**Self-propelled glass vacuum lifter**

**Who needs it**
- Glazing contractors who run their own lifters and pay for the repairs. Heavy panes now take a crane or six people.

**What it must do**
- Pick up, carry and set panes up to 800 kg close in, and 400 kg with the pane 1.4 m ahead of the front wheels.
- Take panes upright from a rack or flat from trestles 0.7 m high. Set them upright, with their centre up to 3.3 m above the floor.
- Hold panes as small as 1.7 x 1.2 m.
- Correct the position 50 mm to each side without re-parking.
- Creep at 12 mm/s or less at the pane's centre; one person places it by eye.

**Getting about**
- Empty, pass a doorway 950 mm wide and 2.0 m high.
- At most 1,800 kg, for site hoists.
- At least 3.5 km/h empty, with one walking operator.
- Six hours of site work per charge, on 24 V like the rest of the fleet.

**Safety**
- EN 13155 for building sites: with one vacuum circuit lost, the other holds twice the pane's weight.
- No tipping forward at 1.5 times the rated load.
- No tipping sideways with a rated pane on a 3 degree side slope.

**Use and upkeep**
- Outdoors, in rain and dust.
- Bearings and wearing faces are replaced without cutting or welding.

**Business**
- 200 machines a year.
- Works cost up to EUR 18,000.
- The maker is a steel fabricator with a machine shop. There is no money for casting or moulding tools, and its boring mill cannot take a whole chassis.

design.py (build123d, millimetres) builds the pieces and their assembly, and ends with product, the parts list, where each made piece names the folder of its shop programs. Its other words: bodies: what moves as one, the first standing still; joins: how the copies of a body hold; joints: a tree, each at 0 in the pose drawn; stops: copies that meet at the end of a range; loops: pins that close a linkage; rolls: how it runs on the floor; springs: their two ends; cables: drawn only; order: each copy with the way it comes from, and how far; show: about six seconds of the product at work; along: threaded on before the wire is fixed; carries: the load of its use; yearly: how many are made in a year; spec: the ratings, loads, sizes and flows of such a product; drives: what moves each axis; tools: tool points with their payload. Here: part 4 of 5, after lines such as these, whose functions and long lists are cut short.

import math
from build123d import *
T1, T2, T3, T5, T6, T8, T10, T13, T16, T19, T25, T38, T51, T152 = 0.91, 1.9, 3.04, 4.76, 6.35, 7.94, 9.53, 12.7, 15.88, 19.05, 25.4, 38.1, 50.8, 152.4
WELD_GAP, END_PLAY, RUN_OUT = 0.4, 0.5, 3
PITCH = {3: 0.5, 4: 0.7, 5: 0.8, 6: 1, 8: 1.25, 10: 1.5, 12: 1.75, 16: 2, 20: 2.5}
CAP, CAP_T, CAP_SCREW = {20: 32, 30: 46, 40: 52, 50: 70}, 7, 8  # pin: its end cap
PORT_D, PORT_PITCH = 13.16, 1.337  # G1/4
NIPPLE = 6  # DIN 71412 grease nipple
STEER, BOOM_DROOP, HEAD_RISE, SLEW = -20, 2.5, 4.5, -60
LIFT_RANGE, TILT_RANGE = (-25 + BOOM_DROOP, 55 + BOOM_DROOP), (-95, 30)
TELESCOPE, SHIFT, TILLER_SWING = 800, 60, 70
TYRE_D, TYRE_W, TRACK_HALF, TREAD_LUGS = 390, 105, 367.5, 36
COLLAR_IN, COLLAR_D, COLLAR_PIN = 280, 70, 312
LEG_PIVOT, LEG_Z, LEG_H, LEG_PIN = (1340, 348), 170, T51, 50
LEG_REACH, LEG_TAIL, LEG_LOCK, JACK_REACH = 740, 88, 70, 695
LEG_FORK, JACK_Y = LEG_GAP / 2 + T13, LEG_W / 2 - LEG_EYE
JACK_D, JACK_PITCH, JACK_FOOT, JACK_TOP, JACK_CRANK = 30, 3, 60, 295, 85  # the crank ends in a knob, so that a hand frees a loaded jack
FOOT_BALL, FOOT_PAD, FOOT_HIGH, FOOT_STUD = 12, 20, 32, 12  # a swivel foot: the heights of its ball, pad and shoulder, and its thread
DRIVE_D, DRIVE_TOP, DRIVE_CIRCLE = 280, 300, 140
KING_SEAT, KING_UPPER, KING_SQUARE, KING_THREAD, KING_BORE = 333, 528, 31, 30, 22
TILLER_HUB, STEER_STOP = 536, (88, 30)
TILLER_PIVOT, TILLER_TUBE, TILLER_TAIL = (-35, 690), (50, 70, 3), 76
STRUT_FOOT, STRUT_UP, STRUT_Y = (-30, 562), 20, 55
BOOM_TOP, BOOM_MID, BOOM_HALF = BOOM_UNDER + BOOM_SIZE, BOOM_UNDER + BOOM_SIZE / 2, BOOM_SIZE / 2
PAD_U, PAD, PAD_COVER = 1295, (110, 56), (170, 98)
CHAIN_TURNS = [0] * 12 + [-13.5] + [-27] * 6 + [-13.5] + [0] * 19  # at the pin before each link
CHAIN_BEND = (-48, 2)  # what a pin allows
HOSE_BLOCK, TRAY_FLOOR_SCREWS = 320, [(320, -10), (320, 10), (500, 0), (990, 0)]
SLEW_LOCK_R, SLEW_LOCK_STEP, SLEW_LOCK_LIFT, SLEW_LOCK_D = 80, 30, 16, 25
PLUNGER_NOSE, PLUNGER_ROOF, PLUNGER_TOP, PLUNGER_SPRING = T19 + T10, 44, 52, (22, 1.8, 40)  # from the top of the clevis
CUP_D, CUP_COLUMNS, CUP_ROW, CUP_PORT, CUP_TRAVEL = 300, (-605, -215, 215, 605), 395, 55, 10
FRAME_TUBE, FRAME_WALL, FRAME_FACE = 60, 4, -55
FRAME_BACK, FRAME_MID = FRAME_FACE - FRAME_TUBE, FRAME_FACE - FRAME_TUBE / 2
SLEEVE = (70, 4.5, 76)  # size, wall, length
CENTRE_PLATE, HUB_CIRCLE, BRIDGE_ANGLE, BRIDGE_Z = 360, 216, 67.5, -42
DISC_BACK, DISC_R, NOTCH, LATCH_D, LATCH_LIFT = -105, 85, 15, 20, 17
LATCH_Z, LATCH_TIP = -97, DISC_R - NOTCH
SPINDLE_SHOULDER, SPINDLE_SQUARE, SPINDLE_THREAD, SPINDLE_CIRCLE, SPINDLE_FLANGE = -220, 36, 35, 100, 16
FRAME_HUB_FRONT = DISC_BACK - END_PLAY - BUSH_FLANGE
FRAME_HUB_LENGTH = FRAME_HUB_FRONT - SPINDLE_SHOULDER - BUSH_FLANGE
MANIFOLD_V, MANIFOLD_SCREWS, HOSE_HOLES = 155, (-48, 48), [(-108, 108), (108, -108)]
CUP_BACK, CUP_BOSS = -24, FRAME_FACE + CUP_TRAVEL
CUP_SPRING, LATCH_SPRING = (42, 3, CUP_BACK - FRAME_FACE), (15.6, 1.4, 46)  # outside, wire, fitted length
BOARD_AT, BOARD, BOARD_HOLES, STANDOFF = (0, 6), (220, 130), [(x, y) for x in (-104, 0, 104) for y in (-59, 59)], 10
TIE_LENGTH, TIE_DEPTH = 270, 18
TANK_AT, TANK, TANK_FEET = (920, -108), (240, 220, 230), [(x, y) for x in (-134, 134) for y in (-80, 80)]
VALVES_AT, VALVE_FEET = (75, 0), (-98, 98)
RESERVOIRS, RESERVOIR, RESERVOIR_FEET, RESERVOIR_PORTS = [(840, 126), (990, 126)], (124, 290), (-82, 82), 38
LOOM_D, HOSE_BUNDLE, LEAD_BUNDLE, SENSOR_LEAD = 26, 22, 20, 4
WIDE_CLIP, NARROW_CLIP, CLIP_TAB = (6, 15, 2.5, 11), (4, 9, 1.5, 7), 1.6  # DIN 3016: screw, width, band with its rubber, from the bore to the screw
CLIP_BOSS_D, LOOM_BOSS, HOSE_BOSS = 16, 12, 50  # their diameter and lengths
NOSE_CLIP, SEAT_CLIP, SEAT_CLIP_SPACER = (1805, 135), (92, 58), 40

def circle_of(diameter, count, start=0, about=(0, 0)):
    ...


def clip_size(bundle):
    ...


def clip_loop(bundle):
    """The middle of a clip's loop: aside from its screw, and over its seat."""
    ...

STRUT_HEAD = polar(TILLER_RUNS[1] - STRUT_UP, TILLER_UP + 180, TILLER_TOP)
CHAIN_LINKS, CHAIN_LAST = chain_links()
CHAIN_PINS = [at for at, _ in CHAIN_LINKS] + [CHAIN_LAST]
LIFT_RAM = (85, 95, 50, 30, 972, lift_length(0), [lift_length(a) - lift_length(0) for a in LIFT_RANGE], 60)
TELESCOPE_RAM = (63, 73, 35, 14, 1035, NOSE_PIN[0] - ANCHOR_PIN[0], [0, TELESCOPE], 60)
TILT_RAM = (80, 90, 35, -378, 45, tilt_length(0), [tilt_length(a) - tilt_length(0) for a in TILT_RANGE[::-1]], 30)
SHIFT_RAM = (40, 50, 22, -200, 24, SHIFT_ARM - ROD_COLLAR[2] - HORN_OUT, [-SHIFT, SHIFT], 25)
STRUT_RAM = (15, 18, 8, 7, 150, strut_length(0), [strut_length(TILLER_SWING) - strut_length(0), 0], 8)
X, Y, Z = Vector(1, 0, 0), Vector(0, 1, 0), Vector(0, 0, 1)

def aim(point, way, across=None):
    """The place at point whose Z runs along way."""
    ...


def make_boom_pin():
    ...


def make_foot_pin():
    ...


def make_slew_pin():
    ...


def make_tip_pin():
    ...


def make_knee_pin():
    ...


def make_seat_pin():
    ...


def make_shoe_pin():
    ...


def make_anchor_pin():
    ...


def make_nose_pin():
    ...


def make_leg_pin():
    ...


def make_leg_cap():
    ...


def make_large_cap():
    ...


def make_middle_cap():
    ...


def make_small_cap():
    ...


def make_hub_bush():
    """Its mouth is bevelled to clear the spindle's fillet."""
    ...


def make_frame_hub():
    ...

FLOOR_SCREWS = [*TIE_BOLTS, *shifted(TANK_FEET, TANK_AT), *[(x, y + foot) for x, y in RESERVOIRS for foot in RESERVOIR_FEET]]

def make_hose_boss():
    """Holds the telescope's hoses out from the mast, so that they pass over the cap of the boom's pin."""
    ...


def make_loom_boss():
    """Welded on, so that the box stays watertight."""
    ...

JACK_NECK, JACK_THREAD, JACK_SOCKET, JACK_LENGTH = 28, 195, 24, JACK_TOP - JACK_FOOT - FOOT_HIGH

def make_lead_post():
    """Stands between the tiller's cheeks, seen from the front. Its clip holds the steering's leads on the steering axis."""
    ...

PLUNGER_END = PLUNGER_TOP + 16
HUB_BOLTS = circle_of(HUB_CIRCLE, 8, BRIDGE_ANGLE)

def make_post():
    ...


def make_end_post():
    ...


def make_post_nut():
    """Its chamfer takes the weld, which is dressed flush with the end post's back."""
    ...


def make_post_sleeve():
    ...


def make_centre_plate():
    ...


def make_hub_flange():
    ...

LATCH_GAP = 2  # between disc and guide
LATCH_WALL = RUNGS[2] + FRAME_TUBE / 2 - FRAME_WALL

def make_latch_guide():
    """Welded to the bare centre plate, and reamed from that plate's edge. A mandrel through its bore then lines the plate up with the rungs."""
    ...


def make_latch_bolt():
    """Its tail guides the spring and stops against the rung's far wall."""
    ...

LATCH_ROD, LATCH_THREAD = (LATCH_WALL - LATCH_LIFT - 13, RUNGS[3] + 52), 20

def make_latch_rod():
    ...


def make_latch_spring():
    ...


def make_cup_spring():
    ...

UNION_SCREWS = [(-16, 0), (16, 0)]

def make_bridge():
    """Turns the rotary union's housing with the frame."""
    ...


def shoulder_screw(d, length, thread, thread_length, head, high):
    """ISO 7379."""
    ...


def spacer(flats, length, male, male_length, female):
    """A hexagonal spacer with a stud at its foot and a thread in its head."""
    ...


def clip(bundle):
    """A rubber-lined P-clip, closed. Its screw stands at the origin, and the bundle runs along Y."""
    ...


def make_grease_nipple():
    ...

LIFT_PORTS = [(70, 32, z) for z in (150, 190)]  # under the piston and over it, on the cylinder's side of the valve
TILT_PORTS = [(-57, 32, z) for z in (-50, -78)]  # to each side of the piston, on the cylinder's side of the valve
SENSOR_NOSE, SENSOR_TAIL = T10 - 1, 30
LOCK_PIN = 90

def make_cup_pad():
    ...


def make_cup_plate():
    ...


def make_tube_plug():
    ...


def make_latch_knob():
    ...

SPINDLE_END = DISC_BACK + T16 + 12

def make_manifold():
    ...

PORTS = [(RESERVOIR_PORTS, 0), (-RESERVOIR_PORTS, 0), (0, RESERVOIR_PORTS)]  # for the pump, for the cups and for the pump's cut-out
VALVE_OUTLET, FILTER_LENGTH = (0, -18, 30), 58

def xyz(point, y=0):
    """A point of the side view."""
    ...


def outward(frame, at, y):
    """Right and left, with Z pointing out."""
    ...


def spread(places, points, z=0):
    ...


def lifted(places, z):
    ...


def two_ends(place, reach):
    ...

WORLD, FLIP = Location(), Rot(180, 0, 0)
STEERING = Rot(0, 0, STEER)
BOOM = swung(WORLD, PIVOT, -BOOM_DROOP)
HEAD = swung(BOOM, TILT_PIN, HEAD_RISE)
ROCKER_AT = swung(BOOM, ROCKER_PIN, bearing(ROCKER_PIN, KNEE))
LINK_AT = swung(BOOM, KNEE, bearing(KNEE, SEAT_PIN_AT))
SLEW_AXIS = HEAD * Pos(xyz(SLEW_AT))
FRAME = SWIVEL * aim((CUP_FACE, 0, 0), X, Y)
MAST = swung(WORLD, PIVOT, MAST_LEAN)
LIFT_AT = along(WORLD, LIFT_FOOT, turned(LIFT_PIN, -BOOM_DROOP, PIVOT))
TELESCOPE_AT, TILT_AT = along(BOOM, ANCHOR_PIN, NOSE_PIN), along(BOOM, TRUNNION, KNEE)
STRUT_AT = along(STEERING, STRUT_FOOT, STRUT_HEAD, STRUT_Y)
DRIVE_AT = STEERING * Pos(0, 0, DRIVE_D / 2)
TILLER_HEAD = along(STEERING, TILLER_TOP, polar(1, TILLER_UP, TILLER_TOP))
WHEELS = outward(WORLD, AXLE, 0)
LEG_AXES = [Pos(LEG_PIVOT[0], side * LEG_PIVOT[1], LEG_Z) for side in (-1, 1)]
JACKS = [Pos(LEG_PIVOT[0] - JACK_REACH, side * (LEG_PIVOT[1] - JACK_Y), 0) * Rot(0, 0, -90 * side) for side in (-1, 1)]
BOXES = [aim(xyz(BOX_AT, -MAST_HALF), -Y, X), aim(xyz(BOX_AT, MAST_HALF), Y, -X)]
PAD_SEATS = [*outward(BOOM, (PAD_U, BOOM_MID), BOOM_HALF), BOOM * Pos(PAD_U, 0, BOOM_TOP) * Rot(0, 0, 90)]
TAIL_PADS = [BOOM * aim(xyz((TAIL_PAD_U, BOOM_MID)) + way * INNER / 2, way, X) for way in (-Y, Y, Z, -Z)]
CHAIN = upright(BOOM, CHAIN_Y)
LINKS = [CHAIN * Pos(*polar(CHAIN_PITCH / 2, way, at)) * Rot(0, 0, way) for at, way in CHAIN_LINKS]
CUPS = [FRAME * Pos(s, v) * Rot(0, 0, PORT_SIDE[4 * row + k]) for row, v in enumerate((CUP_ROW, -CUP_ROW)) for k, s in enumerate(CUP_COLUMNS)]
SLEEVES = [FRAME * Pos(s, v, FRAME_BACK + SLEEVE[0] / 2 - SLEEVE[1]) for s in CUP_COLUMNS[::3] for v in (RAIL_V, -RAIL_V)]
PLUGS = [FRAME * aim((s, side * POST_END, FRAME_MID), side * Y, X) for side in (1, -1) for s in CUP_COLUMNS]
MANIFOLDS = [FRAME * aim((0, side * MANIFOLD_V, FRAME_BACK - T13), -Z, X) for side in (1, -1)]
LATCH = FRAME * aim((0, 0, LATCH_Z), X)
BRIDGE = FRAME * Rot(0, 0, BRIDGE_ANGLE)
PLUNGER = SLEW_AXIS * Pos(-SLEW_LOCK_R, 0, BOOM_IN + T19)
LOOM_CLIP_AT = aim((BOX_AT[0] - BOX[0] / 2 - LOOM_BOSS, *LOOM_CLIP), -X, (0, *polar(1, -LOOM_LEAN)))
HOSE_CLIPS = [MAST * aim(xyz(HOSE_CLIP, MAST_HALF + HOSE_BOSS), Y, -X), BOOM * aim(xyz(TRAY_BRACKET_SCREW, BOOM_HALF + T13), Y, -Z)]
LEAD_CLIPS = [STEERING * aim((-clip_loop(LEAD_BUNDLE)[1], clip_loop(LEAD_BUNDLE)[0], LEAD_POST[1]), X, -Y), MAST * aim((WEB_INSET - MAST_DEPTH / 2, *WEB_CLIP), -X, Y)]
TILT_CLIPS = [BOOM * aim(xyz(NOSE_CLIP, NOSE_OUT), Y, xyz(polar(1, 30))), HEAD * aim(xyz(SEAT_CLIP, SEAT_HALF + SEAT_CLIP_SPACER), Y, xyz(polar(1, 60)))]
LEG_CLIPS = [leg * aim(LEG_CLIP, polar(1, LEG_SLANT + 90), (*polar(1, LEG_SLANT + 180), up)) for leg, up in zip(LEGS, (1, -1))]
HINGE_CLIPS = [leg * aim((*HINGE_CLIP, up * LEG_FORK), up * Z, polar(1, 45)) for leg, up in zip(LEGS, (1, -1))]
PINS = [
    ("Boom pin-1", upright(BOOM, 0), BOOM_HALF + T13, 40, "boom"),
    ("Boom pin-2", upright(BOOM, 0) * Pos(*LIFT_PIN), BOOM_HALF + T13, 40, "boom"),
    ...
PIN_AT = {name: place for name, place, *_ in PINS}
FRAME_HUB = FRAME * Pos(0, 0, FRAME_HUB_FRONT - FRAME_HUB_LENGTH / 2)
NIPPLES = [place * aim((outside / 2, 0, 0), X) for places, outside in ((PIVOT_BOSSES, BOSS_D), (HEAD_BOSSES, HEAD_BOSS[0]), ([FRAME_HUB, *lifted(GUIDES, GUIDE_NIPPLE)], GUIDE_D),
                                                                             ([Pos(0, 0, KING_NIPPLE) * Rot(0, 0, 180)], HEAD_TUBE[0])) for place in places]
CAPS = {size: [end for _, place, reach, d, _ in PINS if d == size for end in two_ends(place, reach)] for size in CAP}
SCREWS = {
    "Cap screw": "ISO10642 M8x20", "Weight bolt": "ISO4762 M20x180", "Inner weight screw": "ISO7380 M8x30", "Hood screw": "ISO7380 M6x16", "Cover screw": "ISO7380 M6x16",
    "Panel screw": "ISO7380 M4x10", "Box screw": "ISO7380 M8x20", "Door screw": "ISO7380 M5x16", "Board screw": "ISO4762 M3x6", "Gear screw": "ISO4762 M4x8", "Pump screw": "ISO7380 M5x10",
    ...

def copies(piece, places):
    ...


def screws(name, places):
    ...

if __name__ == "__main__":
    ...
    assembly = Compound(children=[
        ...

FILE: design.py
        *copies(make_post(), [FRAME * Pos(s, 0, FRAME_MID) * Rot(0, 0, turn) for turn in (0, 180) for s in CUP_COLUMNS[1:3]]),  # Post
        *copies(make_post_sleeve(), SLEEVES),  # Post sleeve
        *copies(make_end_post(), [FRAME * Pos(s, 0, FRAME_MID) for s in CUP_COLUMNS[::3]]),  # End post
        *copies(make_post_nut(), lifted(SLEEVES, SLEEVE[1] - SLEEVE[0] / 2)),  # Post nut
        *screws("Post screw", [sleeve * FLIP * Pos(0, 0, SLEEVE[0] / 2) for sleeve in SLEEVES]),  # Post screw
        *copies(make_tube_plug(), PLUGS),  # Tube plug
        FRAME * Pos(0, 0, FRAME_BACK - T13) * make_centre_plate(),  # Centre plate-1
        FRAME * Pos(0, 0, FRAME_HUB_FRONT - FRAME_HUB_LENGTH) * make_frame_hub(),  # Frame hub-1
        *copies(make_hub_bush(), two_ends(FRAME_HUB, FRAME_HUB_LENGTH / 2)),  # Hub bush
        FRAME * Pos(0, 0, FRAME_BACK - 2 * T13) * make_hub_flange(),  # Hub flange-1
        *screws("Hub bolt", spread([FRAME], HUB_BOLTS[1:4] + HUB_BOLTS[5:], FRAME_BACK)),  # Hub bolt
        *copies(spacer(17, BRIDGE_Z - FRAME_BACK, 10, 24, 8), spread([FRAME], HUB_BOLTS[::4], FRAME_BACK)),  # Bridge pillar
        BRIDGE * Pos(0, 0, BRIDGE_Z) * make_bridge(),  # Bridge-1
        *screws("Bridge screw", spread([FRAME], HUB_BOLTS[::4], BRIDGE_Z + T5)),  # Bridge screw
        *screws("Union screw", spread([BRIDGE], UNION_SCREWS, BRIDGE_Z + T5)),  # Union screw
        FRAME * Pos(DISC_R + LATCH_GAP, 0, FRAME_BACK) * make_latch_guide(),  # Latch guide-1
        LATCH * Pos(0, 0, LATCH_TIP) * make_latch_bolt(),  # Latch bolt-1
        LATCH * Pos(0, 0, LATCH_WALL - LATCH_SPRING[2]) * make_latch_spring(),  # Latch spring-1
        LATCH * Pos(0, 0, LATCH_ROD[0]) * make_latch_rod(),  # Latch rod-1
        LATCH * Pos(0, 0, LATCH_ROD[1] - 2) * make_latch_knob(),  # Latch knob-1
        *copies(make_manifold(), MANIFOLDS),  # Manifold
        *screws("Manifold screw", spread(MANIFOLDS, [(s, 0) for s in MANIFOLD_SCREWS], 24)),  # Manifold screw
        *copies(make_cup_pad(), CUPS),  # Cup pad
        *copies(make_cup_plate(), CUPS),  # Cup plate
        *copies(make_cup_spring(), lifted(CUPS, FRAME_FACE)),  # Cup spring
        *copies(shoulder_screw(20, CUP_BOSS - FRAME_BACK, 16, 22, 30, 14), [cup * Pos(0, 0, FRAME_BACK) * FLIP for cup in CUPS]),  # Cup stem
        # Pins
        *copies(make_boom_pin(), [PIN_AT["Boom pin-1"], PIN_AT["Boom pin-2"]]),  # Boom pin
        PIN_AT["Foot pin-1"] * make_foot_pin(),  # Foot pin-1
        PIN_AT["Slew pin-1"] * make_slew_pin(),  # Slew pin-1
        *copies(make_tip_pin(), [PIN_AT["Tip pin-1"], PIN_AT["Tip pin-2"]]),  # Tip pin
        PIN_AT["Knee pin-1"] * make_knee_pin(),  # Knee pin-1
        PIN_AT["Seat pin-1"] * make_seat_pin(),  # Seat pin-1
        PIN_AT["Shoe pin-1"] * make_shoe_pin(),  # Shoe pin-1
        PIN_AT["Anchor pin-1"] * make_anchor_pin(),  # Anchor pin-1
        PIN_AT["Nose pin-1"] * make_nose_pin(),  # Nose pin-1
        *copies(make_leg_pin(), LEG_AXES),  # Leg pin
        *copies(make_large_cap(), CAPS[40]),  # Large cap
        *copies(make_middle_cap(), CAPS[30]),  # Middle cap
        *copies(make_small_cap(), CAPS[20]),  # Small cap
        *copies(make_leg_cap(), CAPS[LEG_PIN]),  # Leg cap
        *screws("Cap screw", lifted(CAPS[40] + CAPS[30] + CAPS[20] + CAPS[LEG_PIN], CAP_T)),  # Cap screw
        *copies(make_grease_nipple(), NIPPLES),  # Grease nipple
        # Clips
        LOOM_CLIP_AT * Pos(0, 0, -LOOM_BOSS) * make_loom_boss(),  # Loom boss-1
        HOSE_CLIPS[0] * Pos(0, 0, -HOSE_BOSS) * make_hose_boss(),  # Hose boss-1
        STEERING * aim((-clip_loop(LEAD_BUNDLE)[1] - T10, 0, 0), X, Y) * make_lead_post(),  # Lead post-1
        TILT_CLIPS[1] * Pos(0, 0, -SEAT_CLIP_SPACER) * spacer(7, SEAT_CLIP_SPACER, 4, 8, 4),  # Clip spacer-1
        LOOM_CLIP_AT * clip(LOOM_D),  # Loom clip-1
        *copies(clip(HOSE_BUNDLE), HOSE_CLIPS),  # Hose clip
        *copies(clip(LEAD_BUNDLE), LEAD_CLIPS),  # Lead clip
        *copies(clip(SENSOR_LEAD), TILT_CLIPS + LEG_CLIPS + HINGE_CLIPS),  # Sensor clip
        *screws("Clip screw", lifted([LOOM_CLIP_AT, *HOSE_CLIPS, *LEAD_CLIPS], CLIP_TAB)),  # Clip screw
        *screws("Sensor clip screw", lifted(TILT_CLIPS + LEG_CLIPS + HINGE_CLIPS, CLIP_TAB)),  # Sensor clip screw
    ])


# ---------------------------------------------------------------- The product
YELLOW, BLACK, SLATE, ZINC = "#f6b31b paint", "#181b1e paint", "#2a3237 paint", "zinc steel"
S355, S235, DC01, SHAFT, BRONZE = "structural steel S355", "mild steel S235", "steel DC01", "hardened shaft steel", "phosphor bronze"
MADE = [
    (S355, YELLOW, "Base plate, Battery frame, Side panel, Front wall, Rear wall, Mast plate, Foot eye, Front web, Rear web, Pivot boss, Tail deck, Tail floor, Tail end, Head tube, Steering stop, Tail cheek, Axle horn, "
                   "Guide boss, Panel post, Leg plate, Leg stop, Leg, Leg boss, Boom side, Boom roof, Boom floor, Boom end, Pivot ring, Lift lug, Anchor lug, Side ring, Pad cover, Wear shoe, Rocker plate, Head boss, "
                   "Link plate, Link spacer, Seat plate, Seat web, Clevis plate, Lock pad, Plunger body, Index plate, Swivel face, Rail, Rung, Post, Post sleeve, End post, Post nut, Centre plate, Latch guide, Bridge, Hose boss"),
    (S355, BLACK, "Inner boom, Nose plate, Nose doubler, Nose floor, Chain bracket, Kingpin, Kingpin flange, Dust cap, Tiller hub, Tiller cheek, Tiller stop, Strut boss, Frame hub, Hub flange, Index disc, Axle collar, Shift arm, Lead post"),
    (S235, BLACK, "Tiller arm"),
    (S355, "#5d646a paint", "Wheel hub, Wheel flange"),
    (S235, SLATE, "Tail weight, Inner weight, Door frame, Loom boss"),
    (DC01, SLATE, "Hood top, Hood side, Gauge panel, Cover top, Cover side, Control box, Box roof, Box floor, Box door"),
    ("foam", "black rubber", "Door gasket"),
    (S355, ZINC, "Rod collar"),
    (S235, ZINC, "Weight washer, Relay panel, Drive panel, Battery shelf, Bearing spacer, Axle washer, Jack screw, Jack crank, Latch rod, Large cap, Middle cap, Small cap, Leg cap"),
    (DC01, ZINC, "Pad plate, Pad shim, Tray bracket, Leg washer"),
    (SHAFT, "chrome", "Axle"),
    (SHAFT, "steel", "Boom pin, Foot pin, Slew pin, Tip pin, Knee pin, Seat pin, Shoe pin, Anchor pin, Nose pin, Leg pin"),
    ("alloy steel 42CrMo4", "blackened steel", "Spindle, Trunnion, Latch bolt, Plunger pin, Leg bush, Lock bush"),
    (BRONZE, "bronze", "Pivot bush, Guide bush, Hub bush, Head bush"),
    ("PA6", "black plastic", "Mouth pad, Slide pad"),
    ("aluminium 6063-T6", "aluminium", "Glide tube"),
    ("aluminium 5052-H32", "#dfe2e4 paint", "Chain tray"),
    ("spring steel", ZINC, "Latch spring, Plunger spring, Cup spring"),
    ("FR4", "green plastic", "Relay board"),
]


def thread(d, z0, z1, male=False, at=(0, 0), pitch=None):
    return {"male": male, "d": d, "pitch": pitch or PITCH[d], "from": [*at, z0], "to": [*at, z1]}


def port(mouth, way):
    return {"male": False, "d": PORT_D, "pitch": PORT_PITCH, "from": list(mouth), "to": list(Vector(mouth) + 12 * way)}


def unit(name, finish, grams, *threads, material="steel"):
    return {"bought": name, "finish": finish, "material": material, "grams": grams, **({"threads": list(threads)} if threads else {})}


def ram_name(ram):
    return f"hydraulic cylinder {ram[0]}/{ram[2]} x {ram[6][1] - ram[6][0]:.0f}, 150 bar, with load-holding valve"


DRIVE_WHEEL = "horizontal drive wheel 280 x 100, 24 V 1200 W motor, 30:1 gearbox, 24 V spring brake of 16 Nm"
FRONT_WHEEL, TILLER_UNIT, CUP = "solid-tyre wheel 390 x 105, 1600 kg at walking speed", "tiller control head 24 V with throttle and belly button", "vacuum cup 300, silicone on aluminium, 1/8 NPT port"
GAS_SPRING, SWIVEL_FOOT, UNION = "gas spring 8/18, 350 N, damped at full length", "swivel levelling foot 84, M12, 20 kN", "two-way vacuum rotary union M20 x 1"
ENERGY_CHAIN = "energy chain 25 x 38, pitch 45, with end brackets"
PORT_THREAD = thread(PORT_D, 0, -10, True, pitch=PORT_PITCH)
PANEL_THREAD = thread(22, 0, -16, True, pitch=1.5)
INDUCTIVE = unit("inductive sensor M12 x 1, 24 V, range 4", "chrome", 30, thread(12, 0, -SENSOR_NOSE, True, pitch=1), material="brass")

BOUGHT = {
    "Lift barrel": unit(ram_name(LIFT_RAM), BLACK, 17000, *[port(at, -Y) for at in LIFT_PORTS]), "Lift rod": unit(ram_name(LIFT_RAM), "chrome", 18000),
    "Telescope barrel": unit(ram_name(TELESCOPE_RAM), BLACK, 13600), "Telescope rod": unit(ram_name(TELESCOPE_RAM), "chrome", 10000),
    "Tilt barrel": unit(ram_name(TILT_RAM), BLACK, 9500, *[port(at, -Y) for at in TILT_PORTS]), "Tilt rod": unit(ram_name(TILT_RAM), "chrome", 4700),
    "Shift barrel": unit(ram_name(SHIFT_RAM), BLACK, 2300), "Shift rod": unit(ram_name(SHIFT_RAM), "chrome", 900, thread(12, SHIFT_RAM[5], SHIFT_RAM[5] - 28)),
    "Gas spring barrel": unit(GAS_SPRING, BLACK, 120), "Gas spring rod": unit(GAS_SPRING, "blackened steel", 70),
    "Drive motor": unit(DRIVE_WHEEL, BLACK, 27000, *[thread(12, DRIVE_TOP - DRIVE_D / 2, DRIVE_TOP - DRIVE_D / 2 - 16, at=at) for at in circle_of(DRIVE_CIRCLE, 4, 45)]),
    "Drive hub": unit(DRIVE_WHEEL, BLACK, 9000), "Drive tyre": unit(DRIVE_WHEEL, "black rubber", 1300, material="rubber"),
    "Front rim": unit(FRONT_WHEEL, "#5d646a paint", 4000), "Front tyre": unit(FRONT_WHEEL, "black rubber", 9500, material="rubber"),
    "Wheel bearing inner": unit("ball bearing 6010-2RS", "steel", 110), "Wheel bearing outer": unit("ball bearing 6010-2RS", "steel", 150),
    "King bearing inner": unit("tapered roller bearing 32011", "steel", 370), "King bearing outer": unit("tapered roller bearing 32011", "steel", 190),
    "Top bearing inner": unit("tapered roller bearing 30308", "steel", 470), "Top bearing outer": unit("tapered roller bearing 30308", "steel", 260),
    "King seal": unit("shaft seal DIN 3760 AS 65 x 90 x 10", "black rubber", 45, material="rubber NBR"), "Axle wiper": unit("steel-cased rod wiper 50 x 60 x 7", "black rubber", 14, material="rubber NBR"),
    "Link bush": unit("self-lubricating flanged bush 30 x 36 x 19, bronze with graphite plugs, 100 MPa", "bronze", 77, material="bronze"),
    "Kingpin nut": unit("self-locking shaft nut KMK 6", ZINC, 50, thread(KING_THREAD, 0, 9, pitch=1.5)), "Spindle nut": unit("self-locking shaft nut KMK 7", ZINC, 66, thread(SPINDLE_THREAD, 0, 9, pitch=1.5)),
    "Tiller head": unit(TILLER_UNIT, "#33373a plastic", 2200, *[{"male": False, "d": 6, "pitch": 1, "from": [0, 32, -down], "to": [0, 17, -down]} for down in (18, 44)], material="PA6-GF30"),
    "Thumb switch": unit(TILLER_UNIT, "#e8802a plastic", 30, material="PA6"), "Belly button": unit(TILLER_UNIT, "#5a2420 plastic", 30, material="PA6"),
    "Strut screw": unit("shoulder screw ISO 7379 8 x 20", ZINC, 15, thread(6, -20, -31, True)),
    "Tiller bolt": unit("hexagon bolt ISO 4014 M12 x 110", ZINC, 110, thread(12, -80, -110, True)),
    "Tiller sensor": dict(INDUCTIVE), "Leg sensor": dict(INDUCTIVE),
    "Jack sensor": unit("bolt-on strain sensor, 24 V, 4 to 20 mA, IP67", BLACK, 120), "Tilt sensor": unit("inclination sensor 360 degrees, 24 V, CAN, IP67", BLACK, 60, material="aluminium"),
    "Cup stem": unit("shoulder screw ISO 7379 20 x 70", ZINC, 270, thread(16, -70, -92, True)),
    "Cup pad": unit(CUP, "#f4f5f2 plastic", 750, material="silicone"), "Cup plate": unit(CUP, "aluminium", 1300, thread(16, CUP_BOSS, CUP_BOSS + 25), material="aluminium"),
    "Lock pin": unit(f"locking pin 12 x {LOCK_PIN} with knob", ZINC, 135), "Jack knob": unit("steel ball knob 25 with M8 stud", ZINC, 72, thread(8, 0, -9, True)),
    "Jack foot": unit(SWIVEL_FOOT, ZINC, 560), "Foot stud": unit(SWIVEL_FOOT, ZINC, 62, thread(FOOT_STUD, FOOT_HIGH, FOOT_HIGH + 20, True)),
    "Plunger knob": unit("cylindrical handle 23 x 80, M8", "black plastic", 45, thread(8, RUN_OUT, 20), material="bakelite"),
    "Union stem": unit(UNION, ZINC, 70, thread(20, 0, -14, True, pitch=1)),
    "Union housing": unit(UNION, "#181b1e paint", 160, *[thread(5, BRIDGE_Z - SPINDLE_END, BRIDGE_Z - SPINDLE_END - 12, at=at) for at in UNION_SCREWS], material="aluminium"),
    "Bridge pillar": unit("hexagonal spacer 17 x 73, M10 to M8", ZINC, 150, thread(10, 0, -24, True), thread(8, BRIDGE_Z - FRAME_BACK, BRIDGE_Z - FRAME_BACK - 20)),
    "Board spacer": unit("hexagonal spacer M3 x 10", "brass", 2, thread(3, 0, -4.5, True), thread(3, STANDOFF, STANDOFF - 7.5), material="brass"),
    "Latch knob": unit("knob 28, M8", "black plastic", 15, thread(8, -14, 2), material="bakelite"),
    "Tube plug": unit("ribbed plug for 60 x 60 tube", "black plastic", 20, material="LDPE"),
    "Manifold": unit("four-way vacuum manifold with push-in fittings", "aluminium", 190, material="aluminium"),
    "Chain link": unit(ENERGY_CHAIN, "#34373a plastic", 45, material="PA6"), "Chain foot": unit(ENERGY_CHAIN, "#34373a plastic", 30, material="PA6"),
    "Chain head": unit(ENERGY_CHAIN, "#34373a plastic", 30, material="PA6"), "Chain rivet": unit(ENERGY_CHAIN, "#e4e7e9 paint", 3),
    "Hose block": unit("bulkhead for four hoses and an M12 plug", "aluminium", 200, *[thread(4, 0, 10, at=(0, y)) for _, y in TRAY_FLOOR_SCREWS[:2]], material="aluminium"),
    "Battery": unit("sealed lead-acid battery 12 V 120 Ah", "#3a3d40 plastic", 35000, material="ABS"),
    "Charger": unit("battery charger 230 V to 24 V 15 A, earthed case, fused inlet", "#e6e8ea paint", 1300, material="aluminium"),
    "Power pack": unit("hydraulic power pack 24 V 2000 W, 150 bar, 12 l, with start relay and relief valve", BLACK, 30000, *[thread(8, TANK[2], TANK[2] - 14, at=(VALVES_AT[0], y)) for y in VALVE_FEET]),
    "Pressure sensor": unit("pressure transmitter G1/4, 250 bar, 24 V, 4 to 20 mA", ZINC, 110, PORT_THREAD),
    "Boom sensor": unit("draw-wire length and angle sensor, 1.25 m, 24 V, CAN", BLACK, 750, material="aluminium"), "Wire post": unit("anchor post M8 for a draw wire", ZINC, 22, thread(8, 0, -12, True)),
    "Load limiter": unit("load moment limiter 24 V, two channels, with level sensor, CAN, nine switched outputs, one proportional and a safety contact", "#3a3d40 plastic", 300, material="PBT"),
    "Valve block": unit("valve block 24 V 22 W: four solenoid sections and a proportional flow regulator, 0.2 to 6 l/min", "aluminium", 6200, material="aluminium"),
    "Vacuum pump": unit("diaphragm vacuum pump 24 V 40 W, 28 l/min, -85 kPa", "aluminium", 1500, material="aluminium"),
    "Reservoir": unit("vacuum reservoir 3 l, three G1/4 ports", "#2f5f9e paint", 3600, *[thread(PORT_D, RESERVOIR[1], RESERVOIR[1] - 12, at=at, pitch=PORT_PITCH) for at in PORTS]),
    "Check valve": unit("vacuum check valve G1/4", "brass", 60, PORT_THREAD, material="brass"),
    "Vacuum switch": unit("adjustable vacuum switch with a changeover contact, 22 mm panel mount, 24 V 5 A", ZINC, 130, PANEL_THREAD),
    "Pump cut-out": unit("adjustable vacuum switch G1/4, opens at -80 kPa, 24 V 5 A", ZINC, 110, PORT_THREAD),
    "Pump switch": unit("rotary switch 22 mm, 24 V 10 A", "black plastic", 50, PANEL_THREAD, material="PA6"),
    "Release valve": unit("bistable 3/2 solenoid valve for vacuum G1/4, two windings 24 V 6 W", "black plastic", 260, PORT_THREAD, port(VALVE_OUTLET, Y), material="brass"),
    "Vacuum filter": unit("vacuum line filter G1/4 with two test outlets", "brass", 110, PORT_THREAD, material="brass"),
    "Vacuum gauge": unit("panel vacuum gauge 63 with spring clip", "chrome", 120),
    "Contactor": unit("main contactor 24 V 300 A", "black plastic", 550, material="PBT"),
    "Main fuse": unit("fuse 250 A in its holder", "#b8402a plastic", 90, material="PBT"), "Charge fuse": unit("fuse 30 A in its holder", "#b8402a plastic", 80, material="PBT"),
    "Control fuse": unit("fuse 25 A in its holder", "#b8402a plastic", 80, material="PBT"), "Drive fuses": unit("twin holder with slow fuses 125 A and 100 A", "#b8402a plastic", 120, material="PBT"),
    "Traction controller": unit("DC traction controller 24 V 150 A with brake output and main contactor driver", "aluminium", 1100, material="aluminium"),
    "Radio receiver": unit("radio receiver 24 V, four proportional channels on CAN, three separate switched outputs, and a stop output of two safety contacts in series, 10 A", "#c9a227 plastic", 120, material="ABS"),
    "Key switch": unit("key switch 22 mm, 24 V 10 A", "chrome", 70, PANEL_THREAD), "Stop button": unit("emergency stop switch 22 mm, 24 V 10 A", "#d3261c plastic", 70, PANEL_THREAD, material="PA6"),
    "Aerial": unit("radio aerial, 22 mm panel mount", "#b9bdc0 plastic", 60, PANEL_THREAD, material="ABS"), "Alarm": unit("two-tone flashing buzzer 22 mm, 24 V, with a back-up cell that sounds it if its supply fails while its watch input is closed", "#d3261c plastic", 35, PANEL_THREAD, material="PC"),
    "Panel nut": unit("panel nut M22 x 1.5", "black plastic", 3, thread(22, 0, 6, pitch=1.5), material="PA6"),
    "Grommet": unit("sleeved grommet 50 with cable tie", "black rubber", 12, material="rubber"),
    **{name: unit(f"rubber-lined P-clip DIN 3016, {bundle} x {clip_size(bundle)[1]}", "black rubber", grams)
       for name, bundle, grams in (("Loom clip", LOOM_D, 16), ("Hose clip", HOSE_BUNDLE, 14), ("Lead clip", LEAD_BUNDLE, 13), ("Sensor clip", SENSOR_LEAD, 2))},
    "Clip spacer": unit(f"hexagonal spacer M4 x {SEAT_CLIP_SPACER}", ZINC, 13, thread(4, 0, -8, True), thread(4, SEAT_CLIP_SPACER, SEAT_CLIP_SPACER - 10)),
    "Collar pin": unit(f"spring pin ISO 8752 10 x {COLLAR_D}", "blackened steel", 27), "Grease nipple": unit("grease nipple DIN 71412 M6", ZINC, 3, thread(NIPPLE, 0, -5.5, True)),
    "Tiller nut": {"bought": "ISO7040 M12"}, "Tie nut": {"bought": "ISO7040 M8"}, "Bond nut": {"bought": "ISO7040 M5"}, "Tie rod": {"bought": f"ROD M8x{TIE_LENGTH}"},
    **{name: {"bought": standard, "finish": ZINC} for name, standard in SCREWS.items()},
}
pieces = {name: {"folder": name.lower().replace(" ", "_"), "material": material, "finish": finish} for material, finish, names in MADE for name in names.split(", ")} | BOUGHT
pieces["Base plate"]["threads"] = [thread(8, T38, T38 - 20, at=at) for at in FLOOR_SCREWS]
pieces["Leg"]["threads"] = [thread(JACK_D, 0, LEG_H, at=(-JACK_REACH, JACK_Y), pitch=JACK_PITCH)]
pieces["Jack screw"]["threads"] = [thread(JACK_D, JACK_NECK, JACK_THREAD, True, pitch=JACK_PITCH)]
pieces["Plunger pin"]["threads"] = [thread(8, PLUNGER_END, PLUNGER_TOP + RUN_OUT, True)]
pieces["Latch rod"]["threads"] = [thread(8, 0, LATCH_THREAD, True), thread(8, LATCH_ROD[1] - LATCH_ROD[0], LATCH_ROD[1] - LATCH_ROD[0] - LATCH_THREAD, True)]


def each(text):
    """Copies by name: "Hub, Screw 1-4, Bush 2" are Hub-1, Screw-1 to Screw-4, and Bush-2."""
    found = []
    for item in text.split(", "):
        name, _, last = item.rpartition(" ")
        first, _, final = last.partition("-")
        found += [f"{name}-{k}" for k in range(int(first), int(final or first) + 1)] if first.isdigit() else [f"{item}-1"]
    return found


def pin_set(pin_name):
    """A pin's two caps and two screws."""
    k = list(PIN_AT).index(pin_name)
    size = PINS[k][3]
    first = 2 * [p[0] for p in PINS if p[3] == size].index(pin_name) + 1
    return each(f"{ {40: 'Large', 30: 'Middle', 20: 'Small', LEG_PIN: 'Leg'}[size]} cap {first}-{first + 1}, Cap screw {2 * k + 1}-{2 * k + 2}")


def spot(place, *point):
    return [round(v, 3) for v in (place * Pos(*point) if point else place).position]


def heading(place, way=Z):
    return [round(v, 6) for v in (place * Pos(way)).position - place.position]


bodies = {name: each(text) for name, text in {
    "chassis": "Base plate",
    "axle": "Axle, Axle collar 1-2, Collar pin 1-2, Shift arm, Shift rod, Rod collar 1-2, Rod screw, Wheel bearing inner 1-4, Bearing spacer 1-2, Axle washer 1-2, Axle screw 1-2",
    "right wheel": "Wheel hub 1, Wheel flange 1, Wheel bearing outer 1-2, Front rim 1, Front tyre 1, Rim screw 1-6",
    "left wheel": "Wheel hub 2, Wheel flange 2, Wheel bearing outer 3-4, Front rim 2, Front tyre 2, Rim screw 7-12",
    "steering": "Drive motor, Kingpin, Kingpin flange, Drive screw 1-4, King bearing inner, Top bearing inner, Dust cap, Tiller hub, Kingpin nut, Tiller cheek 1-2, Tiller stop 1-2, Tiller sensor, Tiller bolt, Tiller nut, Strut screw 1, "
                "Lead post, Lead clip 1, Clip screw 4",
    "drive wheel": "Drive hub, Drive tyre 1-2",
    "tiller": "Tiller arm, Strut boss, Strut screw 2, Tiller head, Thumb switch 1-2, Belly button, Tiller head screw 1-2",
    "gas spring": "Gas spring barrel", "gas spring rod": "Gas spring rod", "lift barrel": "Lift barrel, Pressure sensor 1-2", "lift rod": "Lift rod", "tilt barrel": "Tilt barrel, Pressure sensor 3-4", "tilt rod": "Tilt rod",
    "boom": "Boom side 1-2, Boom roof, Boom floor, Boom end, Pivot ring 1-2, Lift lug 1-2, Anchor lug 1-2, Side ring 1-2, Mouth pad 1-3, Pad plate 1-3, Pad cover 1-3, Pad cover screw 1-12, Pad set screw 1-16, "
            "Boom sensor, Sensor screw 1-2, Tray bracket, Bracket screw, Chain tray, Tray screw 1-5, Glide tube, Hose block, Tray floor screw 1-4, Chain foot, Chain screw 1-2, Telescope barrel, Wear shoe, Shoe screw, Slide pad 5, Slide pad screw 9-10, "
            "Hose clip 2, Clip screw 3",
    **{f"chain {k}": f"Chain link {k + 1}, Chain rivet {2 * k + 1}-{2 * k + 2}" for k in range(len(LINKS))},
    "inner boom": "Inner boom, Pad shim 1-4, Slide pad 1-4, Slide pad screw 1-8, Nose plate 1-2, Nose doubler 1-2, Nose floor, Nose screw, Wire post, Chain bracket, Chain head, Chain screw 3-4, Trunnion 1-2, Trunnion screw 1-8, Telescope rod, "
                  f"Chain rivet {2 * len(LINKS) + 1}-{2 * len(LINKS) + 2}, Sensor clip 1, Sensor clip screw 1",
    "rocker": "Rocker plate 1-2, Head boss 2, Head bush 3-4, Grease nipple 4",
    "link": "Link plate 1-2, Link spacer, Link bush 1-4",
    "seat": "Seat plate 1-2, Seat web, Clevis plate 1-2, Lock pad, Head boss 1, Head bush 1-2, Grease nipple 3, Plunger body, Plunger spring, Tilt sensor, Gear screw 17-18, Clip spacer, Sensor clip 2, Sensor clip screw 2",
    "plunger": "Plunger pin, Plunger knob",
    "swivel": "Index plate 1-2, Swivel face, Pivot boss 2, Pivot bush 3-4, Grease nipple 2, Spindle, Spindle screw 1-6, Index disc, Spindle nut, Union stem",
    "frame": "Rail 1-2, Rail screw 1-16, Rung 1-4, Post 1-4, Post sleeve 1-4, End post 1-2, Post nut 1-4, Post screw 1-4, Tube plug 1-8, Centre plate, Frame hub, Hub flange, Hub bush 1-2, Grease nipple 5, Hub bolt 1-6, Bridge pillar 1-2, Bridge, "
             "Bridge screw 1-2, Union screw 1-2, Union housing, Latch guide, Latch spring, Manifold 1-2, Manifold screw 1-4, Cup spring 1-8",
    "latch": "Latch bolt, Latch rod, Latch knob",
    **{f"cup {k}": f"Cup pad {k}, Cup plate {k}, Cup stem {k}" for k in range(1, 9)},
    **{f"{side} {name}": text.format(k, f"{2 * k - 1}-{2 * k}", k + 2) for k, side in ((1, "right"), (2, "left"))
       for name, text in (("leg", "Leg {0}, Leg boss {1}, Jack sensor {0}, Jack sensor screw {1}, Sensor clip {2}, Sensor clip screw {2}"), ("lock pin", "Lock pin {0}"),
                          ("jack", "Jack screw {0}, Jack crank {0}, Jack knob {0}, Foot stud {0}"), ("foot", "Jack foot {0}"))},
}.items()}
for pin_name, *_, body in PINS:
    bodies[body] += [pin_name, *pin_set(pin_name)]


def joined(how, *lines):
    """Each line: a copy, a colon, and the copies that it is joined to."""
    return [[each(line.split(": ")[0])[0], other, how] for line in lines for other in each(line.split(": ")[1])]


# All welds are MAG fillet or corner welds.
joins = joined(
    "weld",
    "Base plate: Mast plate 1-2, Side panel 1-2, Front wall, Battery frame", "Front wall: Side panel 1-2, Axle horn 1-2",
    *[f"Mast plate {k}: Front web, Rear web, Pivot boss 1, Tail deck, Tail floor, Tail end, Tail cheek {k}, Rear wall {k}, Foot eye {k}" for k in (1, 2)],
    "Head tube: Tail deck, Tail floor", "Tail end: Tail deck, Tail floor", "Tail floor: Steering stop", "Side panel 2: Panel post 1-2", "Battery frame: Side panel 1-2",
    *[f"Side panel {k}: Rear wall {k}, Leg plate {2 * k - 1}-{2 * k}, Leg stop {k}" for k in (1, 2)], "Leg stop 1: Leg plate 1-2", "Leg stop 2: Leg plate 3-4",
    *[line.format(k) for k in (1, 2) for line in (
        "Axle horn {0}: Guide boss {0}", "Hood top: Hood side {0}", "Cover top: Cover side {0}", "Wheel hub {0}: Wheel flange {0}", "Jack screw {0}: Jack crank {0}",
        "Control box {0}: Box roof {0}, Box floor {0}, Door frame {0}", "Door frame {0}: Box roof {0}, Box floor {0}",
        "Tiller cheek {0}: Tiller hub, Tiller stop 1-2", "Boom side {0}: Boom roof, Boom floor, Boom end, Pivot ring {0}, Lift lug {0}, Anchor lug {0}, Side ring {0}",
        "Nose plate {0}: Inner boom, Nose floor, Nose doubler {0}", "Rocker plate {0}: Head boss 2", "Link plate {0}: Link spacer", "Seat plate {0}: Head boss 1, Seat web, Clevis plate 1-2",
        "Seat web: Clevis plate {0}", "Rail {0}: Rung 1-4, Centre plate")],
    "Leg 1: Leg boss 1-2", "Leg 2: Leg boss 3-4", "Axle collar 2: Shift arm", "Kingpin: Kingpin flange", "Tiller arm: Strut boss", "Nose plate 1: Chain bracket", "Nose floor: Inner boom",
    "Pivot boss 2: Index plate 1-2", "Swivel face: Index plate 1-2", "Frame hub: Hub flange", "Clevis plate 2: Lock pad, Plunger body", "End post 1: Post nut 1-2", "End post 2: Post nut 3-4",
    "Rail 1: Post 1-2, Post sleeve 1, Post sleeve 3", "Rail 2: Post 3-4, Post sleeve 2, Post sleeve 4", "Centre plate: Latch guide",
    "Mast plate 2: Hose boss", "Control box 1: Loom boss", "Lead post: Tiller cheek 1-2",
) + joined(
    "press",
    "Pivot boss 1: Pivot bush 1-2", "Pivot boss 2: Pivot bush 3-4", "Frame hub: Hub bush 1-2",
    "Guide boss 1: Guide bush 1, Axle wiper 3", "Guide boss 2: Guide bush 2, Axle wiper 4", "Guide bush 1: Axle wiper 1", "Guide bush 2: Axle wiper 2",
    "Head boss 1: Head bush 1-2", "Head boss 2: Head bush 3-4", "Link plate 1: Link bush 1, Link bush 3", "Link plate 2: Link bush 2, Link bush 4",
    "Wheel hub 1: Wheel bearing outer 1-2", "Wheel hub 2: Wheel bearing outer 3-4", "Head tube: King bearing outer, Top bearing outer, King seal",
    "Axle collar 1: Collar pin 1", "Axle collar 2: Collar pin 2",
    *[f"Leg plate {k}: Leg bush {k}, Lock bush {2 * k - 1}-{2 * k}" for k in range(1, 5)],
    "End post 1: Tube plug 1, Tube plug 5", "End post 2: Tube plug 4, Tube plug 8", "Post 1: Tube plug 2", "Post 2: Tube plug 3", "Post 3: Tube plug 6", "Post 4: Tube plug 7",
) + joined("glue", "Door frame 1: Door gasket 1", "Door frame 2: Door gasket 2") + joined("clamp", "Gauge panel: Vacuum gauge 1-2")


def joint(name, kind, on, moves, place, way=Z, span=None, **more):
    return {"name": name, "type": kind, "on": on, "moves": moves, "at": spot(place), "axis": heading(place, way), **({"range": list(span)} if span else {}), **more}


def chain_body(k):
    return f"chain {k}" if k >= 0 else "boom"


SIDES = ((0, "right", 1), (1, "left", -1))
JACK_TURNS = [360 * way / JACK_PITCH for way in (JACK_FOOT + FOOT_PAD - LEG_Z + LEG_H / 2, JACK_FOOT)]  # up to the leg, down to the floor; the thread has 30 more for a hollow in it
joints = [
    joint("steer", "hinge", "chassis", "steering", Pos(0, 0, TILLER_HUB), Z, (-90 - STEER, 90 - STEER)),
    joint("travel", "hinge", "steering", "drive wheel", DRIVE_AT, Y),
    joint("tiller", "hinge", "steering", "tiller", STEERING * Pos(xyz(TILLER_PIVOT)), -Y, (0, TILLER_SWING), holds_by=each("Gas spring barrel, Gas spring rod")),  # they keep it upright, and bring it back there
    joint("gas spring swing", "hinge", "steering", "gas spring", STRUT_AT, Y),
    joint("gas spring stroke", "slide", "gas spring", "gas spring rod", STRUT_AT, Z, STRUT_RAM[6]),
    joint("side shift", "slide", "chassis", "axle", WHEELS[1], Z, SHIFT_RAM[6]),
    *[joint(f"{side} wheel", "hinge", "axle", f"{side} wheel", WHEELS[k] * Pos(0, 0, TRACK_HALF), way * -Z) for k, side, way in SIDES],
    joint("lift", "hinge", "chassis", "boom", BOOM, -Y, LIFT_RANGE),
    joint("lift swing", "hinge", "chassis", "lift barrel", LIFT_AT, Y),
    joint("lift stroke", "slide", "lift barrel", "lift rod", LIFT_AT, Z, LIFT_RAM[6]),
    joint("telescope", "slide", "boom", "inner boom", BOOM * Pos(PAD_U, 0, BOOM_MID), X, TELESCOPE_RAM[6]),
    *[joint(f"chain {k}", "hinge", chain_body(k - 1), chain_body(k), CHAIN * Pos(*CHAIN_PINS[k]), Z, [end - turn for end in CHAIN_BEND], **{"limp" if k else "slack": True}) for k, turn in enumerate(CHAIN_TURNS)],
    joint("tilt", "hinge", "inner boom", "seat", HEAD, -Y, TILT_RANGE),
    joint("rocker", "hinge", "inner boom", "rocker", ROCKER_AT, Y),
    joint("link", "hinge", "rocker", "link", LINK_AT, Y),
    joint("tilt swing", "hinge", "inner boom", "tilt barrel", TILT_AT, Y),
    joint("tilt stroke", "slide", "tilt barrel", "tilt rod", TILT_AT, Z, TILT_RAM[6]),
    joint("slew lock", "slide", "seat", "plunger", PLUNGER, Z, (0, SLEW_LOCK_LIFT)),
    joint("slew", "hinge", "seat", "swivel", SLEW_AXIS, Z, (-90 - SLEW, 90 - SLEW), after={"slew lock": SLEW_LOCK_LIFT}, holds_by=each("Plunger pin, Index plate")),
    joint("rotation", "hinge", "swivel", "frame", FRAME * Pos(0, 0, FRAME_BACK), Z, after={"latch": LATCH_LIFT}, holds_by=each("Latch bolt, Index disc")),
    joint("latch", "slide", "frame", "latch", LATCH * Pos(0, 0, DISC_R), Z, (0, LATCH_LIFT)),
    *[joint(f"cup {k}", "slide", "frame", f"cup {k}", place * Pos(0, 0, FRAME_MID), Z, (-CUP_TRAVEL, 0)) for k, place in enumerate(CUPS, 1)],
    *[one for k, side, way in SIDES for one in (
        joint(f"{side} lock pin", "slide", "chassis", f"{side} lock pin", LEG_AXES[k] * Pos(LEG_LOCK, 0), Z, (0, LOCK_PIN + 6), loose=True),
        joint(f"{side} leg", "hinge", "chassis", f"{side} leg", LEG_AXES[k], way * Z, (0, 90)),
        joint(f"{side} jack", "screw", f"{side} leg", f"{side} jack", JACKS[k] * Pos(0, 0, LEG_Z), -Z, JACK_TURNS, pitch=JACK_PITCH),
        joint(f"{side} foot", "ball", f"{side} jack", f"{side} foot", JACKS[k] * Pos(0, 0, JACK_FOOT + FOOT_BALL), Z, (-10, 10), slack=True))],
]


def loop(a, b, place):
    return {"between": [a, b], "at": spot(place), "axis": heading(place)}


loops = [
    loop("lift rod", "boom", PIN_AT["Boom pin-2"]), loop("link", "seat", PIN_AT["Seat pin-1"]), loop("tilt rod", "rocker", PIN_AT["Knee pin-1"]),
    loop("gas spring rod", "tiller", outward(STEERING, STRUT_HEAD, STRUT_Y)[1]), loop(chain_body(len(LINKS) - 1), "inner boom", CHAIN * Pos(*CHAIN_LAST)),
]
stops = [{"joint": name, "at": at, "between": each(text)} for name, ats, text in [
    ("steer", (-90 - STEER, 90 - STEER), "Kingpin flange, Steering stop"), ("tiller", (0,), "Tiller arm, Tiller stop 1"), ("tiller", (TILLER_SWING,), "Tiller arm, Tiller stop 2"),
    ("side shift", SHIFT_RAM[6], "Shift rod, Shift barrel"), ("telescope", TELESCOPE_RAM[6], "Telescope rod, Telescope barrel"),
    ("slew", (-90 - SLEW, 90 - SLEW), "Index plate, Seat web"), ("slew lock", (0,), "Plunger knob, Plunger body"), ("slew lock", (SLEW_LOCK_LIFT,), "Plunger pin, Plunger body"),
    ("latch", (0,), "Latch bolt, Index disc"), ("latch", (LATCH_LIFT,), "Latch bolt, Rung 3"),
    *[(f"{side} leg", (0, 90), f"Leg {k + 1}, Leg stop {k + 1}") for k, side, _ in SIDES],
    *[(f"{side} jack", JACK_TURNS[:1], f"Jack foot {k + 1}, Leg {k + 1}") for k, side, _ in SIDES],
] for at in ats]
springs = [
    {"copy": "Plunger spring-1", "from": ["seat", spot(PLUNGER, 0, 0, PLUNGER_ROOF)], "to": ["plunger", spot(PLUNGER, 0, 0, PLUNGER_ROOF - PLUNGER_SPRING[2])]},
    {"copy": "Latch spring-1", "from": ["frame", spot(LATCH, 0, 0, LATCH_WALL)], "to": ["latch", spot(LATCH, 0, 0, LATCH_WALL - LATCH_SPRING[2])]},
    *[{"copy": f"Cup spring-{k}", "from": ["frame", spot(place, 0, 0, FRAME_FACE)], "to": [f"cup {k}", spot(place, 0, 0, CUP_BACK)]} for k, place in enumerate(CUPS, 1)],
]


# ---------------------------------------------------------------- Order of assembly
def put(text, way=None, travel=0, frame=WORLD):
    names = [text] if text.startswith("@") else each(text)
    return {"put": names, **({"from": heading(frame, way), "travel": travel} if way else {})}


def pair(name, travel, count=1, frame=WORLD):
    """The right copies from the right, then the left ones from the left."""
    return [put(f"{name} {1 + k * count}-{(k + 1) * count}", way * -Y, travel, frame) for k, _, way in SIDES]


def group(name, steps, way, travel, frame=WORLD):
    return [{"group": name, "steps": steps}, put(f"@{name}", way, travel, frame)]


def pinned(name):
    """A pin, then a cap and a screw at each end."""
    _, place, reach, *_ = PINS[list(PIN_AT).index(name)]
    ends = [{"put": [copy], "from": heading(place, way), "travel": 25} for copy, way in zip(pin_set(name), (-Z, Z, -Z, Z))]
    return [{"put": [name], "from": heading(place), "travel": 2 * reach + 2}, *ends]


def clipped(name, screw_name, seat):
    """A clip is closed round its lines, set on its seat and screwed down."""
    return [put(name, Z, 10, seat), put(screw_name, Z, 15, seat)]


def wheel_steps(k, way):
    inner, outer = 2 * k - 1, 2 * k
    return group(f"wheel {k}", [
        put(f"Wheel hub {k}"), put(f"Wheel flange {k}", way, 40), put(f"Wheel bearing inner {inner}, Wheel bearing outer {inner}", -way, 20), put(f"Bearing spacer {k}", way, 60),
        put(f"Wheel bearing inner {outer}, Wheel bearing outer {outer}", way, 20),
    ], way, 80) + [put(f"Axle washer {k}", way, 10), put(f"Axle screw {k}", way, 40), put(f"Front rim {k}, Front tyre {k}", way, 100), put(f"Rim screw {6 * k - 5}-{6 * k}", way, 50)]


def leg_steps(k, way):
    return group(f"leg {k}", [
        put(f"Leg {k}"), put(f"Leg boss {2 * k - 1}", -Z, 10), put(f"Leg boss {2 * k}", Z, 10), put(f"Jack sensor {k}", -way, 10), put(f"Jack sensor screw {2 * k - 1}-{2 * k}", -way, 20),
        *clipped(f"Sensor clip {k + 2}", f"Sensor clip screw {k + 2}", LEG_CLIPS[k - 1]),
        *group(f"jack {k}", [put(f"Jack screw {k}"), put(f"Jack crank {k}", Z, 10)], Z, 135), put(f"Jack knob {k}", Z, 12), put(f"Foot stud {k}, Jack foot {k}", -Z, 25),
    ], way, 150) + [put(f"Leg washer {2 * k - 1}-{2 * k}", way, 130), *pinned(f"Leg pin-{k}"), put(f"Lock pin {k}", Z, LOCK_PIN + 6)]


def box_steps(k, way, panel, gear):
    box = BOXES[k - 1]
    return group(f"box {k}", [
        put(f"Control box {k}"), put(f"Door frame {k}", Z, 20, box), put(f"Box roof {k}", Z, 10), put(f"Box floor {k}", -Z, 10), *[put("Loom boss", -X, 10)] * (k == 1),
        put(f"Grommet {2 * k - 1}-{2 * k}", -Z, 10), put(f"Bond screw {k}", X, 15, box),
        {"put": each(f"Bond nut {k}"), "path": [heading(box, -40 * X), heading(box, 60 * Z)]},
    ], way, 50) + [put(panel, way, 160), put(f"Box screw {4 * k - 3}-{4 * k}", way, 170), *[put(text, way, 170) for text in gear]]


order = [
    # Mast, tail, axle carrier and leg hinges are each welded and bored by themselves, as they fit the mill; then they are welded into the chassis, which is coated, and the bushes go in
    put("Base plate"),
    *group("mast", [put("Front web"), *pair("Mast plate", 20), put("Rear web", -X, 20, MAST), *pair("Foot eye", 20), put("Pivot boss 1", Y, 160), put("Hose boss", Y, 10)], Z, 50),
    *group("tail", [put("Tail end"), put("Tail floor", -Z, 20), put("Tail deck", Z, 10), put("Head tube", Z, 215), put("Steering stop", -Z, 10)], -X, 370), *pair("Tail cheek", 30),
    *group("axle carrier", [put("Front wall"), put("Axle horn 1-2", X, 30), *pair("Guide boss", 100)], X, 30),
    put("Battery frame", Z, 20), *pair("Side panel", 30), put("Rear wall 1-2", Z, 500, MAST), put("Panel post 1-2", Z, 80),
    *[step for k, side, way in SIDES for step in group(f"{side} hinge", [put(f"Leg stop {k + 1}"), put(f"Leg plate {2 * k + 1}", -way * Z, 10), put(f"Leg plate {2 * k + 2}", way * Z, 10)], -way * Y, 30)],
    put("Pivot bush 1", Y, 40), put("Pivot bush 2", -Y, 40), *pair("Guide bush", 55), *pair("Axle wiper", 10), put("Axle wiper 3", Y, 10), put("Axle wiper 4", -Y, 10), put("Leg sensor 1-2", -X, 15),
    put("Leg bush 1, Leg bush 4, Lock bush 1-2, Lock bush 7-8", -Z, 15), put("Leg bush 2-3, Lock bush 3-6", Z, 15),
    put("Grease nipple 1", Z, 70, NIPPLES[0]), put("Grease nipple 6-7", -Z, 10), put("Grease nipple 8", -X, 75),
    # Front axle
    put("Shift barrel, Shift rod", Y, 230), put("Shift screw 1-4", Y, 35), put("Axle", Y, 620), put("Axle collar 1", -Y, 125), put("Rod collar 1", Y, 15),
    *group("shift arm", [put("Axle collar 2"), put("Shift arm", Y, 50)], Y, 125), put("Collar pin 1-2", Z, 75), put("Rod collar 2", Y, 15), put("Rod screw", Y, 55),
    # Steering
    *group("drive unit", [put("Kingpin"), put("Kingpin flange", -Z, 20), put("King seal", Z, 250), put("King bearing inner, King bearing outer", Z, 250), put("Drive motor, Drive hub, Drive tyre 1-2", -Z, 20), put("Drive screw 1-4", Z, 35)], -Z, 270),
    put("Top bearing inner, Top bearing outer", Z, 75), put("Dust cap", Z, 45),
    *group("tiller foot", [put("Tiller hub"), *pair("Tiller cheek", 20, frame=STEERING), put("Tiller stop 1-2", Y, 95, STEERING), put("Lead post", Z, 30)], Z, 40),
    {"put": ["Kingpin nut-1"], "path": [heading(WORLD, 25 * Z), heading(STEERING, -100 * X)]},
    *group("tiller", [put("Tiller arm"), put("Strut boss", Y, 10, STEERING), put("Tiller head, Thumb switch 1-2, Belly button", Z, 65, TILLER_HEAD), put("Tiller head screw 1-2", Y, 20, STEERING)], -X, 120, STEERING),
    put("Tiller bolt", -Y, 115, STEERING), put("Tiller nut, Tiller sensor", Y, 25, STEERING), put("Gas spring barrel, Gas spring rod", Y, 25, STEERING), put("Strut screw 1-2", Y, 35, STEERING),
    # Outriggers, lift cylinder and weights
    *leg_steps(1, -Y), *leg_steps(2, Y), put("Lift barrel, Lift rod", Z, 160), *pinned("Foot pin-1"), put("Pressure sensor 1-2", Y, 15),
    *pair("Tail weight", 160), *pair("Weight washer", 10, 2), *pair("Weight bolt", 185, 2), {"put": each("Inner weight 1-2"), "path": [[170, 0, 0], [0, 0, 500]]}, *pair("Inner weight screw", 35, 2),
    # Power, vacuum and controls
    put("Power pack", Z, 500), put("Reservoir 1-2", Z, 500), put("Foot screw 1-8", Z, 20), put("Valve block", Z, 20), put("Foot screw 9-10", Z, 20),
    put("Check valve 1-2, Pump cut-out 1-2, Release valve 1-2", Z, 15), put("Vacuum filter 1-2", -Y, 15), put("Battery 1-2", Z, 450), put("Tie rod 1-4", Z, 300), put("Battery shelf", Z, 30), put("Tie nut 1-4", Z, 25),

    put("Vacuum pump 1-2, Main fuse, Charge fuse, Control fuse", Z, 20), put("Pump screw 1-4, Gear screw 11-16", Z, 15), put("Charger", Z, 10), put("Charger screw 1-4", Z, 20),
    *box_steps(1, -Y, "Relay panel", ["Board spacer 1-6", "Relay board", "Board screw 1-6", "Contactor, Drive fuses", "Gear screw 1-4"]),
    *box_steps(2, Y, "Drive panel", ["Traction controller, Load limiter, Radio receiver", "Gear screw 5-10"]),
    put("Key switch, Stop button, Aerial, Alarm", Z, 50), *[{"put": each(f"Panel nut {2 * k + 1}-{2 * k + 2}"), "path": [[0, 0, -48], [0, -90 * way, 0]]} for k, _, way in SIDES],
    # The boom is put together on a bench, then hoisted on
    *group("boom", [
        put("Boom side 1"), put("Boom floor", Y, 20), put("Boom roof", Y, 20), put("Boom end", -X, 20, BOOM), put("Boom side 2", Y, 20),
        *pair("Pivot ring", 20), *pair("Lift lug", 20), *pair("Anchor lug", 20), *pair("Side ring", 10),
        *group("inner boom", [
            put("Inner boom"), put("Nose floor", -Z, 10, BOOM), *pair("Nose plate", 20), *pair("Nose doubler", 10), put("Chain bracket", -Y, 10), put("Nose screw", -Y, 15), put("Wire post", Y, 15),
            *[put(text, Z, 25, pad) for k, pad in enumerate(TAIL_PADS, 1) for text in (f"Pad shim {k}", f"Slide pad {k}", f"Slide pad screw {2 * k - 1}-{2 * k}")],
        ], X, 1520, BOOM),
        *group("shoe", [put("Wear shoe"), put("Slide pad 5", Z, 10, BOOM), put("Slide pad screw 9-10", Z, 25, BOOM)], -Z, 60, BOOM), *pinned("Shoe pin-1"), put("Shoe screw", -Z, 20, BOOM),
        *[put(text, Z, 25, seat) for k, seat in enumerate(PAD_SEATS, 1) for text in (f"Mouth pad {k}", f"Pad plate {k}", f"Pad cover {k}", f"Pad cover screw {4 * k - 3}-{4 * k}")],
        put("Telescope barrel, Telescope rod", Z, 230, BOOM), *pinned("Anchor pin-1"), *pinned("Nose pin-1"), *pair("Pad set screw", 25, 6), put("Pad set screw 13-16", Z, 25, BOOM),
        put("Boom sensor", Y, 10), put("Sensor screw 1-2", Y, 15), put("Chain tray", -Y, 20), put("Tray screw 1-5", -Y, 90), put("Tray bracket", -Y, 10), put("Bracket screw", -Y, 15), put("Hose block", Z, 70, BOOM),
        *group("energy chain", [
            put("Glide tube"), put("Chain foot", Z, 10, BOOM), put("Chain screw 1-2", Z, 40, BOOM), *[{"put": [copy], "in_place": "opened"} for copy in each(f"Chain link 1-{len(LINKS)}, Chain head")],
            *[{"put": each(f"Chain rivet 1-{2 * len(CHAIN_PINS)}")[k::2], "from": [0, way, 0], "travel": 10} for k, _, way in SIDES],
        ], Z, 80, BOOM), put("Tray floor screw 1-4", -Z, 15, BOOM), put("Chain screw 3-4", Z, 40, BOOM),
    ], Z, 200), *pinned("Boom pin-1"), *pinned("Boom pin-2"),
    # Head
    *group("seat", [put("Seat web"), put("Seat plate 1-2", -X, 20, HEAD), put("Clevis plate 1", -Z, 20, HEAD), put("Clevis plate 2", Z, 20, HEAD), put("Lock pad", -Z, 10, HEAD), put("Plunger body", Z, 10, HEAD), put("Head boss 1", Y, 135),
                    put("Head bush 1", -Y, 25), put("Head bush 2", Y, 25)], X, 130, HEAD), *pinned("Tip pin-1"),
    *group("rocker", [put("Head boss 2"), *pair("Rocker plate", 30), put("Head bush 3", -Y, 25), put("Head bush 4", Y, 25)], Z, 260, BOOM), *pinned("Tip pin-2"),
    *group("link", [put("Link spacer"), *pair("Link plate", 20), put("Link bush 1", -Y, 25), put("Link bush 2", Y, 25), put("Link bush 3", Y, 20), put("Link bush 4", -Y, 20)], Z, 100, BOOM), *pinned("Seat pin-1"),
    put("Tilt barrel, Tilt rod", Z, 120, BOOM), *pair("Trunnion", 45), *pair("Trunnion screw", 25, 4), *pinned("Knee pin-1"),
    put("Pressure sensor 3-4, Tilt sensor", Y, 15), put("Gear screw 17-18", Y, 15),
    *group("swivel", [put("Pivot boss 2"), put("Index plate 2", -Z, 30, HEAD), put("Index plate 1", Z, 30, HEAD), put("Swivel face", Z, 20, FRAME), put("Pivot bush 3", -Z, 40, HEAD), put("Pivot bush 4", Z, 40, HEAD)], X, 200, HEAD),
    *pinned("Slew pin-1"), put("Plunger spring", -Z, 250, HEAD), put("Plunger pin", -Z, 275, HEAD), put("Plunger knob", Z, 20, HEAD), put("Spindle", Z, 15, FRAME), put("Spindle screw 1-6", Z, 40, FRAME),
